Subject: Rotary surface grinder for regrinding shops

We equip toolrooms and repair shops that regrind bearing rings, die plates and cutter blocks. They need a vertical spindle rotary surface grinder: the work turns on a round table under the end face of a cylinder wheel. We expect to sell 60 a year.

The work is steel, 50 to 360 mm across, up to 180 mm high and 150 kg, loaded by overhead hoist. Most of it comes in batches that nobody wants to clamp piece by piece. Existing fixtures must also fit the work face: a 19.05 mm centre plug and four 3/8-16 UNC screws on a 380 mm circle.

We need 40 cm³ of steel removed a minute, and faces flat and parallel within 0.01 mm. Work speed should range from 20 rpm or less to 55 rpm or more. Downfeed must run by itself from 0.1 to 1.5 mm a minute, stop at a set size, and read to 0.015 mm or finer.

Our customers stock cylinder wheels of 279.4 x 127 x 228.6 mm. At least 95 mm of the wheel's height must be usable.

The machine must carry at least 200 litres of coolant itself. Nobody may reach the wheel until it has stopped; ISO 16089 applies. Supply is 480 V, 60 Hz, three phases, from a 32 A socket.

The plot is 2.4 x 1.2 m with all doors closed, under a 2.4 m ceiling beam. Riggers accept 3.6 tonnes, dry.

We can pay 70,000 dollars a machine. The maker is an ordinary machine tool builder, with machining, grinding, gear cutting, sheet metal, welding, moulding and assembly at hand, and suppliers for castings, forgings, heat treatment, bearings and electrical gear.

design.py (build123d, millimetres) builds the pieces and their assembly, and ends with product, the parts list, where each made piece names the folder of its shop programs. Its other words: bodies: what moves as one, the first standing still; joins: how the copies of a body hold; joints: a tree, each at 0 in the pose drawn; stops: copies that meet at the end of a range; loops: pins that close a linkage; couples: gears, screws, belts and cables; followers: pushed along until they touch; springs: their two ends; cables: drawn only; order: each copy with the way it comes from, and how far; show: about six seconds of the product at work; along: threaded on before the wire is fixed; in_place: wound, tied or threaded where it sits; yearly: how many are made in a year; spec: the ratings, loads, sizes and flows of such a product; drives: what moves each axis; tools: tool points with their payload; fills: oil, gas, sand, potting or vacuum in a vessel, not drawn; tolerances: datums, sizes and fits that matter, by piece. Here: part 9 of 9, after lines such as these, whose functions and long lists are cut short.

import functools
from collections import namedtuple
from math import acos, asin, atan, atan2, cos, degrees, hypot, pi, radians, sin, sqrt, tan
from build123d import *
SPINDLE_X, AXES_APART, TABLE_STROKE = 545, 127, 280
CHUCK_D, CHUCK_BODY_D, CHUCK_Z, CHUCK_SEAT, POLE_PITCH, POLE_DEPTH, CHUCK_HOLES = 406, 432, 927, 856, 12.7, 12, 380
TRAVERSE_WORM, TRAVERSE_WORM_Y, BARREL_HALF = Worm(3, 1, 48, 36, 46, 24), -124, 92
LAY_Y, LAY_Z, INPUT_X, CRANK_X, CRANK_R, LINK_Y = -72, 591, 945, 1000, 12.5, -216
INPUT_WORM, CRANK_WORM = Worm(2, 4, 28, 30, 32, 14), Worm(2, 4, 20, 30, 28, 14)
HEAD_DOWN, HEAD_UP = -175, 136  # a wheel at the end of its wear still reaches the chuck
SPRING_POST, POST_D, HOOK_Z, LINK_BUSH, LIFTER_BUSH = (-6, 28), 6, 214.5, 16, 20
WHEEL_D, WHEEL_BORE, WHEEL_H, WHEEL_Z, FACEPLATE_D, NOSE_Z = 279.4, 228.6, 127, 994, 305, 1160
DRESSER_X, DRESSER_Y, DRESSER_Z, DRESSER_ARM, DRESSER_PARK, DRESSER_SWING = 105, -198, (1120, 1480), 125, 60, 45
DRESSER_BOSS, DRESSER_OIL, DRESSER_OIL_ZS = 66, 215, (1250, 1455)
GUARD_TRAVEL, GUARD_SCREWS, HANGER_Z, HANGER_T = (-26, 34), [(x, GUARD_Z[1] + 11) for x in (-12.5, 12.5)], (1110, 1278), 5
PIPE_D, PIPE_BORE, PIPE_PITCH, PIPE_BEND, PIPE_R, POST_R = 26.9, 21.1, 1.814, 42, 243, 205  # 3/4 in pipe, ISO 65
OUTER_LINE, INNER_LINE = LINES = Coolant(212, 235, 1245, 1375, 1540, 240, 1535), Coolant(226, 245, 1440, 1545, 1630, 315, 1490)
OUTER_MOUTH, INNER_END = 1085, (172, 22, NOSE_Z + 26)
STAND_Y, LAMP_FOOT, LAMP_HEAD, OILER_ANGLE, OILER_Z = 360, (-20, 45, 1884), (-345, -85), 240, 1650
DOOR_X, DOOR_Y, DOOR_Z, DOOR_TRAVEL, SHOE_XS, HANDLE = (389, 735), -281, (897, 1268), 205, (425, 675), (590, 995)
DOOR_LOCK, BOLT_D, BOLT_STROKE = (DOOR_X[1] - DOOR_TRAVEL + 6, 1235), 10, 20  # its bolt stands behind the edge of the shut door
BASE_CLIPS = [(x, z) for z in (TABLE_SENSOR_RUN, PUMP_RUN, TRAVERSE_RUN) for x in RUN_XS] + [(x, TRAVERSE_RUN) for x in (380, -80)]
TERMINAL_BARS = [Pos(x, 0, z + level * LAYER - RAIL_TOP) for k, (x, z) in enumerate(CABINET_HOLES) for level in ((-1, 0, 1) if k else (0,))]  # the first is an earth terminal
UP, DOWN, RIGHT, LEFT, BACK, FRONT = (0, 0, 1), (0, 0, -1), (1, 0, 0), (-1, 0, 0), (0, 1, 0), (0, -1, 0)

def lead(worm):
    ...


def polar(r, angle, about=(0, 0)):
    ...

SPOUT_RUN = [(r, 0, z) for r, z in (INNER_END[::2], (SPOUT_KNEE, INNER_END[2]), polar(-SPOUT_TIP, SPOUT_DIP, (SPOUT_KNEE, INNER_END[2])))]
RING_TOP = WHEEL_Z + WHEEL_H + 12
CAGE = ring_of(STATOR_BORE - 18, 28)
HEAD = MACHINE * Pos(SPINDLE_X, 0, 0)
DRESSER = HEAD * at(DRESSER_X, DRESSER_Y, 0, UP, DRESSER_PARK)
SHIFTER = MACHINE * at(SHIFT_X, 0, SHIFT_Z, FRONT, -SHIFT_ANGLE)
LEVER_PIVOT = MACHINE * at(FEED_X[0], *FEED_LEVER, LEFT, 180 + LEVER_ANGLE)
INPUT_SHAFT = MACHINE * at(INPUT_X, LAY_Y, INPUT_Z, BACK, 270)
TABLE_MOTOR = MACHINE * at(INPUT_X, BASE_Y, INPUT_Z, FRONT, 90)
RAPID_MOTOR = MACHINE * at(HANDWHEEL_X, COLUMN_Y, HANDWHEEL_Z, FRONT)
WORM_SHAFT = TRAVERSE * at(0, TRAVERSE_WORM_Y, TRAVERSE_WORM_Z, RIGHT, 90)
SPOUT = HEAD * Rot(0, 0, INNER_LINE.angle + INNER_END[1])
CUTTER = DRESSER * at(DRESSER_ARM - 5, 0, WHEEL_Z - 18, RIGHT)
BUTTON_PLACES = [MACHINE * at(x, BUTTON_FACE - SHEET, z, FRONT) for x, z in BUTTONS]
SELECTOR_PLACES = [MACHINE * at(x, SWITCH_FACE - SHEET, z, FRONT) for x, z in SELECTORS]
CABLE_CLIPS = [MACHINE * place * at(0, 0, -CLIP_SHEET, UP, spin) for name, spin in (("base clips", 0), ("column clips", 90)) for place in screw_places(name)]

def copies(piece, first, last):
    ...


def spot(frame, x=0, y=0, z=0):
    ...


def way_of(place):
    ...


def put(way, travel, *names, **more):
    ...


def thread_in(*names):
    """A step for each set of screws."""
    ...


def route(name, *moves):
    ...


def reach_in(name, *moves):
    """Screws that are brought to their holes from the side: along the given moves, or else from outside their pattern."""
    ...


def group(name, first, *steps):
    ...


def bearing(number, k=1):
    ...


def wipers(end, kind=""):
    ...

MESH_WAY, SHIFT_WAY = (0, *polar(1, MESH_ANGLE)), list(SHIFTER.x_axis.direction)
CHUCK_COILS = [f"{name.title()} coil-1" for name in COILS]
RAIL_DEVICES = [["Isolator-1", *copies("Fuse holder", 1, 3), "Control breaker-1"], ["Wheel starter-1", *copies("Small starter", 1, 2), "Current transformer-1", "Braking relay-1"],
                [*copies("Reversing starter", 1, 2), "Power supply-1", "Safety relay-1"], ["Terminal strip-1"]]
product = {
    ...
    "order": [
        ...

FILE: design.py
        group("gearbox", "Gear case-1", put(BACK, 25, "Bush 16-1"), put(FRONT, 25, "Bush 16-2"), put(BACK, 240, *bearing("6004", 1)), route("@shifter", (0, 197, 0), (0, 0, 200)),
              put(RIGHT, 15, "Dowel-3", "Dowel-4"), put(RIGHT, 15, "End gasket-1"), put(RIGHT, 350, "@gears"), put(LEFT, 10, "Sleeve seal-1"), put(RIGHT, 10, "Sleeve seal-2"),
              put(BACK, 240, "@input worm", lead=lead(INPUT_WORM), at=spot(INPUT_SHAFT)), put(BACK, 180, "Input gasket-1"), put(BACK, 180, "@input cap"), *thread_in("input cap"),
              put(UP, 10, "Key 6x22-3"), put(BACK, 40, "Jaw hub-2"), put(BACK, 20, "Spider-1"), put(FRONT, 15, "Taper plug M16-3"),
              *thread_in("case end"), route("Pin 10x30-1", (0, -35, 0), (0, 0, 200)),
              route("Crank wheel-1", (0, 0, 140)), put(FRONT, 260, "Feed crank-1"), put(UP, 35, "Pin 5x26-1"),
              put(FRONT, 30, "Speed lever-1"), put(SHIFT_WAY, 35, "Pin 5x26-3"), put(FRONT, 30, "Ball plunger-1", "Plunger ball-1"), put(FRONT, 20, "Oiler-1"),
              *[put(list(SHIFTER.y_axis.direction), 25, name) for name in ("Lever rod-1", "Lever knob-1")], put(UP, 30, "Lid gasket-1"), put(UP, 30, "Case lid-1"), *thread_in("case lid")),
        put(FRONT, 10, "Flange gasket-1"), put(FRONT, 620, "@gearbox"), *thread_in("gear case"),
        {"group": "table motor", "steps": [{"put": ["Table motor-1", "Table motor shaft-1"]}, put(FRONT, 40, "Jaw hub-1")]},
        put(BACK, 70, "@table motor"), *reach_in("table motor"),
        # Table and chuck
        group("chuck", "Chuck body-1", {"put": ["Pole filler-1"], "in_place": "poured"}, put(DOWN, 60, *CHUCK_COILS),
              {"put": ["Coil potting-1"], "in_place": "poured"}, put(DOWN, 20, "Chuck plate-1"), *thread_in("chuck plate")),
        group("rotary table", "Table-1", put(DOWN, 160, "Shaft washer 51130-1"), put(DOWN, 20, "Ring gear-1"), put(UP, 250, "Table spindle-1"), *thread_in("ring gear", "table spindle"),
              put(UP, 10, "Chuck O-ring-1"), put(UP, 20, "@chuck"), *thread_in("chuck")),
        group("drive shaft", "Drive shaft-1", put(RIGHT, 70, "Circlip 30-1"), put(LEFT, 135, *bearing("6206", 2)), put(LEFT, 120, "Pinion spacer-1"),
              put(LEFT, 70, *bearing("6206", 1)), put(BACK, 10, "Key 8x28-1")),
        group("brush gear", "Brush cover-1", put(UP, 20, "Brush holder-1"), *thread_in("brush holder"), put(LEFT, 40, *copies("Brush", 1, 3)), put(DOWN, 20, "Gland-14", "Earth stud-6"),
              put(UP, 15, "Toothed washer-6"), put(UP, 15, "Nut M5-10")),
        group("table", "Saddle-1", put(DOWN, 20, "Rack-1"), *thread_in("rack"), put(LEFT, 20, "Filler cup-1", "Grease nipple-6"), route("Bevel pinion-1", (-15, 0, 0), (0, 0, 240)),
              put(RIGHT, 140, "@drive shaft"), route("Circlip 25-1", (-15, 0, 0), (0, 0, 240)), put(RIGHT, 70, "Pinion gasket-1"), put(RIGHT, 70, "Pinion cap-1"),
              put(RIGHT, 70, "Shaft seal-1"), *thread_in("pinion cap"), put(DOWN, 15, "Taper plug M16-1"),
              *[put(way, 15, *wipers(end, kind)) for end, way in ((1, LEFT), (2, RIGHT)) for kind in ("", " plate")], *thread_in("outer wipers", "inner wipers"),
              put(UP, 70, *bearing("6012", 1)), put(UP, 40, "Housing washer 51130-1"), put(UP, 240, "@rotary table"), put(DOWN, 130, *bearing("6012", 2)),
              put(DOWN, 110, "Tab washer MB12-1"), put(DOWN, 110, "Locknut KM12-1"),
              put(DOWN, 100, "Ring insulator-1"), put(DOWN, 90, "Slip ring-2"), put(DOWN, 60, "Slip ring-1"), put(DOWN, 30, "Earth ring-1"),
              put(DOWN, 10, "Brush gasket-1"), put(DOWN, 100, "@brush gear"), *thread_in("brush cover")),
        route("@table", (-TABLE_STROKE, 0, 0), (0, 0, 260)), put(RIGHT, 640, "Spline shaft-1"), put(UP, 40, "Pin 8x30-1"), put(RIGHT, 20, "Access plug-2"),
        # Traverse and way covers
        group("rack pinion", "Traverse shaft-1", put(RIGHT, 10, "Key 8x22-1"), put(FRONT, 125, "Rack pinion-1"), put(FRONT, 100, "Circlip 30-2")),
        group("tube socket", "Tube socket-1", put(LEFT, 30, "Worm seal-1")),
        group("traverse", "Worm housing-1", put(FRONT, 80, "Bush 30-2"), put(BACK, 70, "Traverse seal-1"), put(BACK, 150, "@rack pinion"), put(RIGHT, 10, "Key 8x28-2"),
              put(FRONT, 70, "Traverse wheel-1"), put(FRONT, 25, "Circlip 25-2"),
              put(LEFT, 200, "Traverse worm-1", lead=lead(TRAVERSE_WORM), at=spot(WORM_SHAFT)), put(LEFT, 370, *bearing("6204", 1)), put(RIGHT, 20, *bearing("6204", 2)),
              put(RIGHT, 10, "Barrel gasket-1"), put(RIGHT, 20, "Worm cap-1"), put(LEFT, 360, "Barrel gasket-2"), put(LEFT, 360, "@tube socket"),
              put(FRONT, 10, "Cover gasket-1"), put(FRONT, 20, "Worm cover-1"), *thread_in("worm cap", "tube socket", "worm cover"),
              put(RIGHT, 15, "Taper plug M16-2", "Taper plug M10-3"), put(DOWN, 15, "Taper plug M10-2"),
              put(UP, 10, "Key 6x22-1"), put(LEFT, 40, "Coupling-1"), put(UP, 10, "Set screw-1"), put(LEFT, 390, "Shaft tube-1")),
        put(FRONT, 90, "@traverse"), *thread_in("worm housing"),
        put(FRONT, 20, "Motor plate-1"), *thread_in("motor plate"),
        put(LEFT, 50, "Traverse motor-1", "Traverse motor shaft-1"), *thread_in("traverse motor"),
        group("brace", "Brace-1", put(FRONT, 20, "Brace pad-1"), put(DOWN, 20, "Brace foot-1")),
        put(BACK, 20, "@brace"), *thread_in("brace"),
        group("front cover", "Front way cover-1", put(FRONT, 15, "Sight glass-1"), put(BACK, 20, "Front panel-1"), *thread_in("front panel"),
              put(BACK, 20, "Earth stud-5", *copies("Clinch stud", 1, 2)), put(FRONT, 17, "Door interlock-1", "Toothed washer-5"), put(FRONT, 16, "Nut M5-9", *copies("Nut M5", 1, 2)),
              put(BACK, 20, "Door lock-1", "Door bolt-1"), *thread_in("door lock")),
        put(UP, 70, "@front cover"), put(UP, 50, "Rear way cover-1"), *thread_in("front cover", "rear cover"),
        put(BACK, 20, "Lubricator-1"), *thread_in("lubricator"),
        # Wheel head
        group("rotor", "Rotor-1", put(UP, 210, *copies("Rotor bar", 1, len(CAGE))), put(DOWN, 20, "Cage ring-1"), put(UP, 20, "Cage ring-2")),
        group("stator", "Stator-1", {"put": ["Stator winding-1"], "in_place": "wound"}),
        group("spindle", "Spindle-1", put(DOWN, 10, "Core plug-2"), put(UP, 610, "Slinger-1"), put(UP, 610, "Lower cap-1"), put(UP, 590, *bearing("7314")),
              put(UP, 550, "Locknut KM14-1"), put(RIGHT, 15, "Key 18x220-1")),
        group("wheel", "Faceplate-1", put(DOWN, 10, "Wheel ring-1"), *thread_in("wheel ring"), put(DOWN, 25, "Wheel-1")),
        group("wheel guard", "Wheel guard-1", put(FRONT, 20, "Guard lug-1"), put(BACK, 20, "Guard lug-2")),
        group("inner nozzle", "Inner nozzle-1", put(list(-SPOUT.x_axis.direction), 20, "Spout-1")),
        group("dresser hub", "Dresser hub-1", put(UP, 15, "Dresser nut-1"), put(way_of(CUTTER), 12, "Keeper screw-1")),
        group("dresser", "Dresser shaft-1", put(DOWN, 180, "Dresser O-ring-1")),
        group("head", "Head-1", put(UP, 430, "@stator"), put(DOWN, 600, "@spindle"), *thread_in("lower cap"), put(UP, 440, "@rotor"),
              put(UP, 170, "Fan baffle-1"), *thread_in("fan baffle"), put(UP, 250, "Fan-1"), put(UP, 110, "Fan locknut-1"),
              put(UP, 90, "Top cap-1"), *thread_in("top cap"), put(UP, 80, *copies("Preload spring", 1, 6)), put(UP, 60, "Preload ring-1"), put(UP, 50, *bearing("7211")),
              put(UP, 30, "Locknut KM11-1"), put(UP, 20, "Bearing cover-1"), *thread_in("bearing cover"), put(UP, 12, "Oil elbow-5", "Oil elbow-6"),
              put(FRONT, 10, "Grease nipple-1"), put(BACK, 10, "Grease nipple-2", "Grease nipple-3", "Gland-17", "Gland-18"),
              put((*polar(1, DRESSER_OIL), 0), 15, "Ball oiler-1", "Ball oiler-2"), route("Grommet-2", (0, -10, 0), (0, 0, 90)),
              put(DOWN, 10, "Head wiper-1"), put(DOWN, 10, "Way apron-1"), *thread_in("head wiper"), put(UP, 90, "Cowl-1"), *thread_in("cowl"), put(UP, 25, "Lamp-1"), put(DOWN, 25, "Bulb-1"),
              put((*polar(1, OILER_ANGLE), 0), 20, "Grease cup-1"), put(DOWN, 80, "Lift nut-1"), *thread_in("lift nut"),
              *[step for k, name, nozzle, line in ((1, "Outer", "Outer nozzle-1", OUTER_LINE), (2, "Inner", "@inner nozzle", INNER_LINE)) for step in (
                  put((*polar(1, line.angle), 0), 30, f"Pipe post-{k}"), put(DOWN, 140, nozzle), put((*polar(1, line.angle), 0), 25, f"Clamp screw-{k}"),
                  put(UP, 20, f"Valve-{k}", f"Valve lever-{k}"), put(UP, 20, f"{name} nipple-1"), put(UP, 20, f"Hose tail-{k + 2}"))],
              put(DOWN, 40, "@wheel"), *thread_in("faceplate"), put(FRONT, 20, "Guard hanger-1"), put(BACK, 20, "Guard hanger-2"), *thread_in("wheel guard", "wheel guard rear"),
              put(DOWN, 300, "@wheel guard"), *thread_in("guard lug", "guard lug rear"),
              route("Pin 5x26-6", (0, 0, 25), (0, -100, 0)), route("@dresser hub", (0, 0, 8), (0, -100, 0)), put(DOWN, 570, "@dresser"),
              put(DOWN, 30, "Dresser arm-1"), put(list(DRESSER.y_axis.direction), 35, "Pin 5x26-5"), put(way_of(CUTTER), 15, "Star cutter-1"), put(way_of(CUTTER), 20, "Shoulder screw 8x10-1"),
              put((*polar(-1, DRESSER_PARK), 0), 20, "Dresser lever-1"), put((*polar(-1, DRESSER_PARK), 0), 25, "Lever knob-2")),
        # Column, lift and feed
        group("feed worm", "Feed worm-1", put(BACK, 60, *bearing("6204", 5)), put(FRONT, 230, *bearing("6204", 6)), put(LEFT, 10, "Key 6x22-4"), put(BACK, 40, "Coupling-2"),
              put(LEFT, 10, "Set screw-2")),
        group("lift screw", "Lift screw-1", put(RIGHT, 10, "Key 8x28-3")),
        group("screw cap", "Screw cap-1", put(DOWN, 40, "Bush 25-2")),
        group("column", "Column-1", route("Grease pipe-1", (0, -80, 0), (150, 0, 0), (0, 0, -420)),
              put(DOWN, 180, *copies("Support sleeve", 1, 3)), put(UP, 100, *copies("Sleeve locknut", 1, 3)), put(UP, 45, "Bush 25-1"), put(UP, 10, *bearing("51205")),
              put(FRONT, 350, "@feed worm"), put(FRONT, 220, "Feed bearing cap-1"), *thread_in("feed bearing"), put(LEFT, 200, "Lift wheel-1"),
              put(LEFT, 20, "Window cover-1"), *thread_in("window cover"),
              put(LEFT, 200, "@head"), route("Gib-1", (45, 0, 0), (0, 100, 0)), put(FRONT, 70, "Front keeper-1"), put(BACK, 70, "Rear keeper-1"), put(BACK, 20, *copies("Nut M8", 1, 3)),
              *thread_in("keepers", "gib"),
              put(UP, 760, "@lift screw"), put(DOWN, 20, "Locknut KM5-1"), put(UP, 50, "@screw cap"), *thread_in("screw cap"), put(UP, 10, "Grease nipple-4"), put(BACK, 10, "Grease nipple-5"),
              put(BACK, 50, "Rapid motor-1", "Rapid motor shaft-1"), *reach_in("rapid motor"), put(FRONT, 50, "Ammeter-1", "Ammeter face-1"), *thread_in("meter")),
        put(UP, 45, *copies("Support stud", 1, 3)), put(UP, 230, "@column"),
        *[route(f"{piece}-{k}", (0, 0, 45), way) for piece in ("Spherical washer", "Nut M24") for k, way in enumerate(((0, -80, 0), (0, 80, 0), (120, 0, 0)), 1)],
        group("ratchet", "Ratchet wheel-1", put(BACK, 20, "Rate shield-1"), put(FRONT, 10, "Pin 8x16-1")),
        group("pawl", "Pawl arm-1", put(FRONT, 15, "Link pin-1", "Spring post-1"), put(BACK, 20, "Feed pawl-1"), put(BACK, 30, "Shoulder screw 8x16-1"),
              put(FRONT, 30, "Pawl peg-1"), put(FRONT, 20, "Pawl spring-1")),
        put(UP, 10, "Link tube-1"), put(FRONT, 15, "Pin 8x30-2", "Dowel-7", "Dowel-8"), put(LEFT, 10, "Key 6x22-5"), put(FRONT, 225, "@ratchet"), put(FRONT, 220, "@pawl"),
        group("link", "Feed link-1", put(FRONT, 20, "Bush 10-1", "Bush 10-2")),
        route("@link", (0, -LINK_BUSH - 4, 0), (-CRANK_R, 0, 0), (0, 0, 500)), put(UP, 12, "Clip-1", "Clip-2"), put(FRONT, 20, "Access plug-1"),
        put(LEFT, 10, "Key 6x22-6"), put(FRONT, 175, "Dial pinion-1"),
        group("rate knob", "Rate shaft-1", put(LEFT, 95, "O-ring-1"), put(RIGHT, 30, "Rate knob-1")),
        group("dial shaft", "Dial shaft-1", put(BACK, 20, "Pin 5x26-4")),
        group("lifter", "Pawl lifter-1", put(FRONT, 25, "Bush 8-1")),
        group("feed lever", "Feed lever-1", put(RIGHT, 15, "Lever shaft-1"), put(list(LEVER_PIVOT.y_axis.direction), 30, "Pin 5x28-1"),
              *[put(list(LEVER_PIVOT.x_axis.direction), 20, name) for name in ("Feed rod-1", "Feed knob-1")]),
        group("feed box", "Feed box-1", route("Dial gear-1", (-18, 0, 0), (0, 0, -158), (0, 100, 0)), put(FRONT, 30, "Dial sleeve-1"),
              put(BACK, 90, "Dial idler-1"), put(BACK, 100, "Idler stud-1"), put(FRONT, 15, "Pin 4x20-2"), put(RIGHT, 15, "Pin 4x20-3"),
              put(LEFT, 15, "Pin 4x20-4", "Pin 4x20-5"), put(RIGHT, 30, "Ball plunger-3", "Plunger ball-3"),
              put(DOWN, 380, "Rate rod-1"), put(DOWN, 40, "Core plug-1"), route("Rate pinion-1", (-18, 0, 0), (0, 0, 40), (-25, 0, 0), (0, 100, 0)), put(RIGHT, 100, "@rate knob"), put(BACK, 35, "Pin 4x20-1"),
              put(BACK, 140, "@dial shaft"), put(FRONT, 40, "Dial-1"), put(FRONT, 25, "Dial knob-1"), route("@lifter", (0, 0, -31), (8, 0, 0), (0, 100, 0)), put(BACK, 80, "Shoulder screw 8x20-1"),
              put(FRONT, 50, "Start button-4", "Start button-5"), put(BACK, 50, "Button nut-9", "Button nut-10"),
              put(UP, 60, "Button flap-1"), put(LEFT, 15, "Shoulder screw 8x6-1"), put(RIGHT, 15, "Shoulder screw 8x6-2"), put(LEFT, 30, "Ball plunger-2", "Plunger ball-2"),
              put(LEFT, 50, "@feed lever"), put(BACK, 70, "Pin 6x32-1"), put(LEFT, 15, "Interlock strap-1"), put(LEFT, 12, "Shoulder screw 8x3-1", "Shoulder screw 8x3-2")),
        put(FRONT, 220, "@feed box"), *reach_in("feed box"),
        put(RIGHT, 45, "Drag pad-1"), put(RIGHT, 35, "Drag spring-1"), put(RIGHT, 15, "Drag screw-1"),
        group("handwheel", "Handwheel quill-1", put(BACK, 80, "Clutch spring-1"), put(BACK, 80, "Handwheel-1")),
        group("clutch", "Clutch sleeve-1", put(FRONT, 15, "Pin 6x10-1", "Pin 6x10-2")),
        put(FRONT, 105, "@handwheel"), put(FRONT, 30, "@clutch"), put(UP, 35, "Pin 5x28-2"),
        # Guards and standpipes
        group("door", "Door-1", put(FRONT, 20, "Door shoe-1", "Door shoe-2", "Door handle-1"), *thread_in("door shoes", "door handle"),
              put(FRONT, 20, *copies("Clinch stud", 3, 4)), put(BACK, 20, "Door magnet-1"), put(BACK, 10, *copies("Nut M5", 3, 4))),
        put(LEFT, 950, "@door"), *thread_in("door stops"), put(UP, 15, "Way oiler-1"),
        group("end guard", "End guard-1", put(BACK, 20, "Guard wing-1"), *thread_in("guard wing")),

        route("@end guard", (5 - TABLE_STROKE, 0, 0), (0, 0, 200)), *reach_in("end guard", (0, 0, 130), (45, 0, 0), (0, -600, 0)),
        put(LEFT, 20, "Outer standpipe-1", "Inner standpipe-1"), put(UP, 730, "Pipe saddle-1"), put(BACK, 20, "Pipe strap-1"), *thread_in("standpipes"),
        route("Rear guard-1", (0, 0, 40), (15, 0, 0), (0, 200, 0)), *thread_in("rear guard"), put(UP, 20, "Hose tail-1", "Hose tail-2"),
        # Electrics
        put(BACK, 20, "Sensor bracket-1", "Sensor bracket-2"), *thread_in("sensor brackets"), put(BACK, 30, *copies("Limit sensor", 1, 4)), put(BACK, 31, *copies("Sensor nut", 1, 4)),
        put(BACK, 20, *copies("Cable clip", len(BASE_CLIPS) + 1, len(CABLE_CLIPS))), *thread_in("column clips"),
        put(RIGHT, 20, "Cabinet stay-1", "Cabinet stay-2"), *thread_in("stays"),
        group("cabinet", "Cabinet-1", put(BACK, 20, "Hinge pin-1", "Hinge pin-2"), put(RIGHT, 20, "Latch keeper-1", *copies("Weld boss", 1, 4)), put(DOWN, 35, "Supply plug-1"), *thread_in("inlet"),
              *[route(nut, (0, 0, 40), (200, 0, 0)) for nut in copies("Nut M5", 11, 14)],
              put(LEFT, 20, "Earth stud-1"), put(RIGHT, 200, "Toothed washer-1"), put(RIGHT, 200, "Nut M5-5"), route("Grommet-1", (0, 0, -10), (200, 0, 0)),
              put(UP, 20, "Control transformer-1"), *reach_in("transformer", (200, 0, 0)), put(DOWN, 10, *copies("Gland", 1, 11)), put(LEFT, 10, "Gland-12"),
              *[route(nut, (0, 0, 8), (200, 0, 0)) for nut in copies("Gland nut", 1, 11)], put(RIGHT, 200, "Gland nut-12")),
        put(RIGHT, 20, "@cabinet"), *thread_in("cabinet"),
        group("panel", "Mounting plate-1", put(RIGHT, 20, *copies("Long rail", 1, 4)), *thread_in("rails"), put(BACK, 400, *copies("End clamp", 1, 6)),
              put(RIGHT, 20, *(name for row in RAIL_DEVICES for name in row[::2]), *copies("Isolator pole", 1, 3), *copies("Terminal bar", 1, len(TERMINAL_BARS))),
              put(RIGHT, 20, *(name for row in RAIL_DEVICES for name in row[1::2])),
              put(RIGHT, 70, "Earth bar-1", *copies("Cross duct", 1, 4), *copies("Side duct", 1, 2)), *thread_in("earth bar")),
        put(RIGHT, 200, "@panel"), *thread_in("panel"),
        group("cabinet door", "Cabinet door-1", put(BACK, 20, "Hinge socket-1", "Hinge socket-2"), put(RIGHT, 50, "Isolator handle-1"), put(LEFT, 50, "Button nut-11"),
              put(LEFT, 30, "Latch-1", "Latch cam-1"), put(RIGHT, 20, "Button nut-12", "Earth stud-2"), put(LEFT, 20, "Toothed washer-2"), put(LEFT, 20, "Nut M5-6", "Cabinet seal-1")),
        route("@cabinet door", (0, 0, 25), (0, 2.5, 0), (100, 0, 0)),
        group("rectifier cabinet", "Rectifier cabinet-1", put(RIGHT, 20, "Hinge pin-3", "Hinge pin-4"), put(BACK, 20, "Gland-13", "Earth stud-3"),
              put(FRONT, 200, "Latch keeper-2", "Toothed washer-3"), put(FRONT, 200, "Gland nut-13", "Nut M5-7")),
        put(RIGHT, 20, "@rectifier cabinet"), *reach_in("rectifier cabinet", (0, -200, 0)),
        group("chuck rail", "Short rail-1", put(RIGHT, 230, *copies("End clamp", 7, 10))),
        put(FRONT, 200, "@chuck rail"), *thread_in("short rail"), put(BACK, 10, *copies("Nut M5", 15, 16)), put(FRONT, 200, "Chuck rectifier-1", "Current relay-1"),
        group("rectifier door", "Rectifier door-1", put(RIGHT, 20, "Hinge socket-3", "Hinge socket-4"), put(BACK, 30, "Latch-2", "Latch cam-2"), put(FRONT, 20, "Button nut-13", "Earth stud-4"),
              put(BACK, 20, "Toothed washer-4"), put(BACK, 20, "Nut M5-8", "Rectifier seal-1")),
        route("@rectifier door", (0, 0, 25), (2.5, 0, 0), (0, -100, 0)),
        group("button conduit", "Button conduit-1", put(RIGHT, 20, "Conduit body-1"), put(UP, 10, "Conduit grommet-1")),
        group("chuck conduit", "Chuck conduit-1", put(UP, 10, "Conduit grommet-2", "Conduit grommet-3")),
        put(FRONT, 30, "@button conduit"), route("Button box-1", (0, 0, 12), (0, -100, 0)), put(FRONT, 20, "Switch box-1", "Traverse switch-1"), *thread_in("button box", "switch box", "traverse switch"),
        group("buttons", "Button plate-1", put(FRONT, 50, *copies("Start button", 1, 3), "Emergency stop-1", "Stop button-1", "Stop button-2"), put(BACK, 50, *copies("Button nut", 1, 6))),
        group("selectors", "Switch plate-1", put(FRONT, 50, "Selector-1", "Selector-2"), put(BACK, 50, "Button nut-7", "Button nut-8")),
        put(FRONT, 50, "@buttons"), put(FRONT, 50, "@selectors"), *thread_in("button plate", "switch plate"),
        route("@chuck conduit", (0, 0, -15), (0, -100, 0)), put(FRONT, 30, "Conduit clip-1", "Conduit clip-2"), *thread_in("conduit clips"),
        route("Centre disc-1", (0, 0, 30), (-300, -600, 0)),  # once the chuck is ground in place
    ],
    "show": [
        {"move": {"head": 90, "table": -TABLE_STROKE, "wheel guard": GUARD_TRAVEL[0]}, "seconds": 1},
        {"move": {"chuck": 60}, "seconds": 0.5},
        {"move": {"table": 0}, "seconds": 1},
        {"move": {"door": -DOOR_TRAVEL}, "seconds": 0.5},
        {"move": {"door bolt": BOLT_STROKE}, "seconds": 0.2},
        {"move": {"head": -55, "chuck": 200, "spindle": -1980, "pump rotor": 1620}, "seconds": 1.2, "steady": True},
        {"move": {"head": -62, "chuck": 360, "spindle": -4320, "pump rotor": 3600}, "seconds": 1.4, "steady": True},
        {"move": {"door bolt": 0}, "seconds": 0.2},
        {"move": {"head": 0, "door": 0}, "seconds": 0.8},
    ],
    "fills": [{"in": "Gear case-1", "of": "mineral oil", "litres": 4}, {"in": "Saddle-1", "of": "mineral oil", "litres": 5},
              {"in": "Worm housing-1", "of": "mineral oil", "litres": 0.08}],
    # Each pair is bolted up bare and lined up, its two dowel holes are reamed through both, and it is parted again for cleaning and paint
    "tolerances": {"together": [["Base", "Gear case"], ["Base", "Worm housing"], ["Gear case", "Case end"], ["Column", "Feed box"]]},
    "spec": {
        "grams": 3175000,  # with gear oil, without coolant
        # The table slides 480 kg on oiled ways; the chuck turns against 640 N at its rim; the head feeds against the thrust of grinding
        "work": [{"drive": "table", "by": "motor", "out": "table", "travel": TABLE_STROKE, "newtons": 900, "rated": 2300},
                 {"drive": "chuck", "by": "motor", "out": "chuck", "travel": 360, "newtons": 640 * CHUCK_D / 2, "rated": 350000},
                 {"drive": "head", "by": "motor", "out": "head", "travel": HEAD_UP - HEAD_DOWN, "newtons": 2000, "rated": 12400}],
        "size": [2200, 1067, None], "volts": 480, "watts": 13500,
        "mates": [["Table motor-1", "IEC 80 B5 motor"], ["Rapid motor-1", "IEC 80 B5 motor"], ["Coupling-2", "keyed hub 19"], ["First gear-1", "keyed hub 42"],
                  ["Base-1", "IEC 80 B5 bell", spot(TABLE_MOTOR), BACK], ["Column-1", "IEC 80 B5 bell", spot(RAPID_MOTOR), BACK],
                  ["Button plate-1", "22 hole", spot(BUTTON_PLACES[1]), FRONT], ["Switch plate-1", "22 hole", spot(SELECTOR_PLACES[0]), FRONT]],
        "loads": [{"on": "Chuck body-1", "newtons": 2000, "way": DOWN, "at": spot(HEAD, 0, WHEEL_BORE / 2, CHUCK_Z)},  # thrust of grinding
                  {"on": "Faceplate-1", "newtons": 2000, "way": UP, "at": spot(HEAD, 0, WHEEL_BORE / 2, RING_TOP)},
                  {"joint": "spindle", "newton_metres": 89}],
        "flows": [{"of": "water", "bar": 0.5, "bore": 16, "in": spot(HEAD, *polar(PIPE_R, line.angle), line.top - 5), "out": mouth,
                   "open": {valve: 0}, "shut": {valve: shut}}
                  for line, valve, shut, mouth in ((OUTER_LINE, "outer valve", 90, spot(HEAD, *polar(PIPE_R, OUTER_LINE.angle), OUTER_MOUTH + 5)),
                                                   (INNER_LINE, "inner valve", -90, spot(SPOUT, *SPOUT_RUN[-1])))],
    },
}
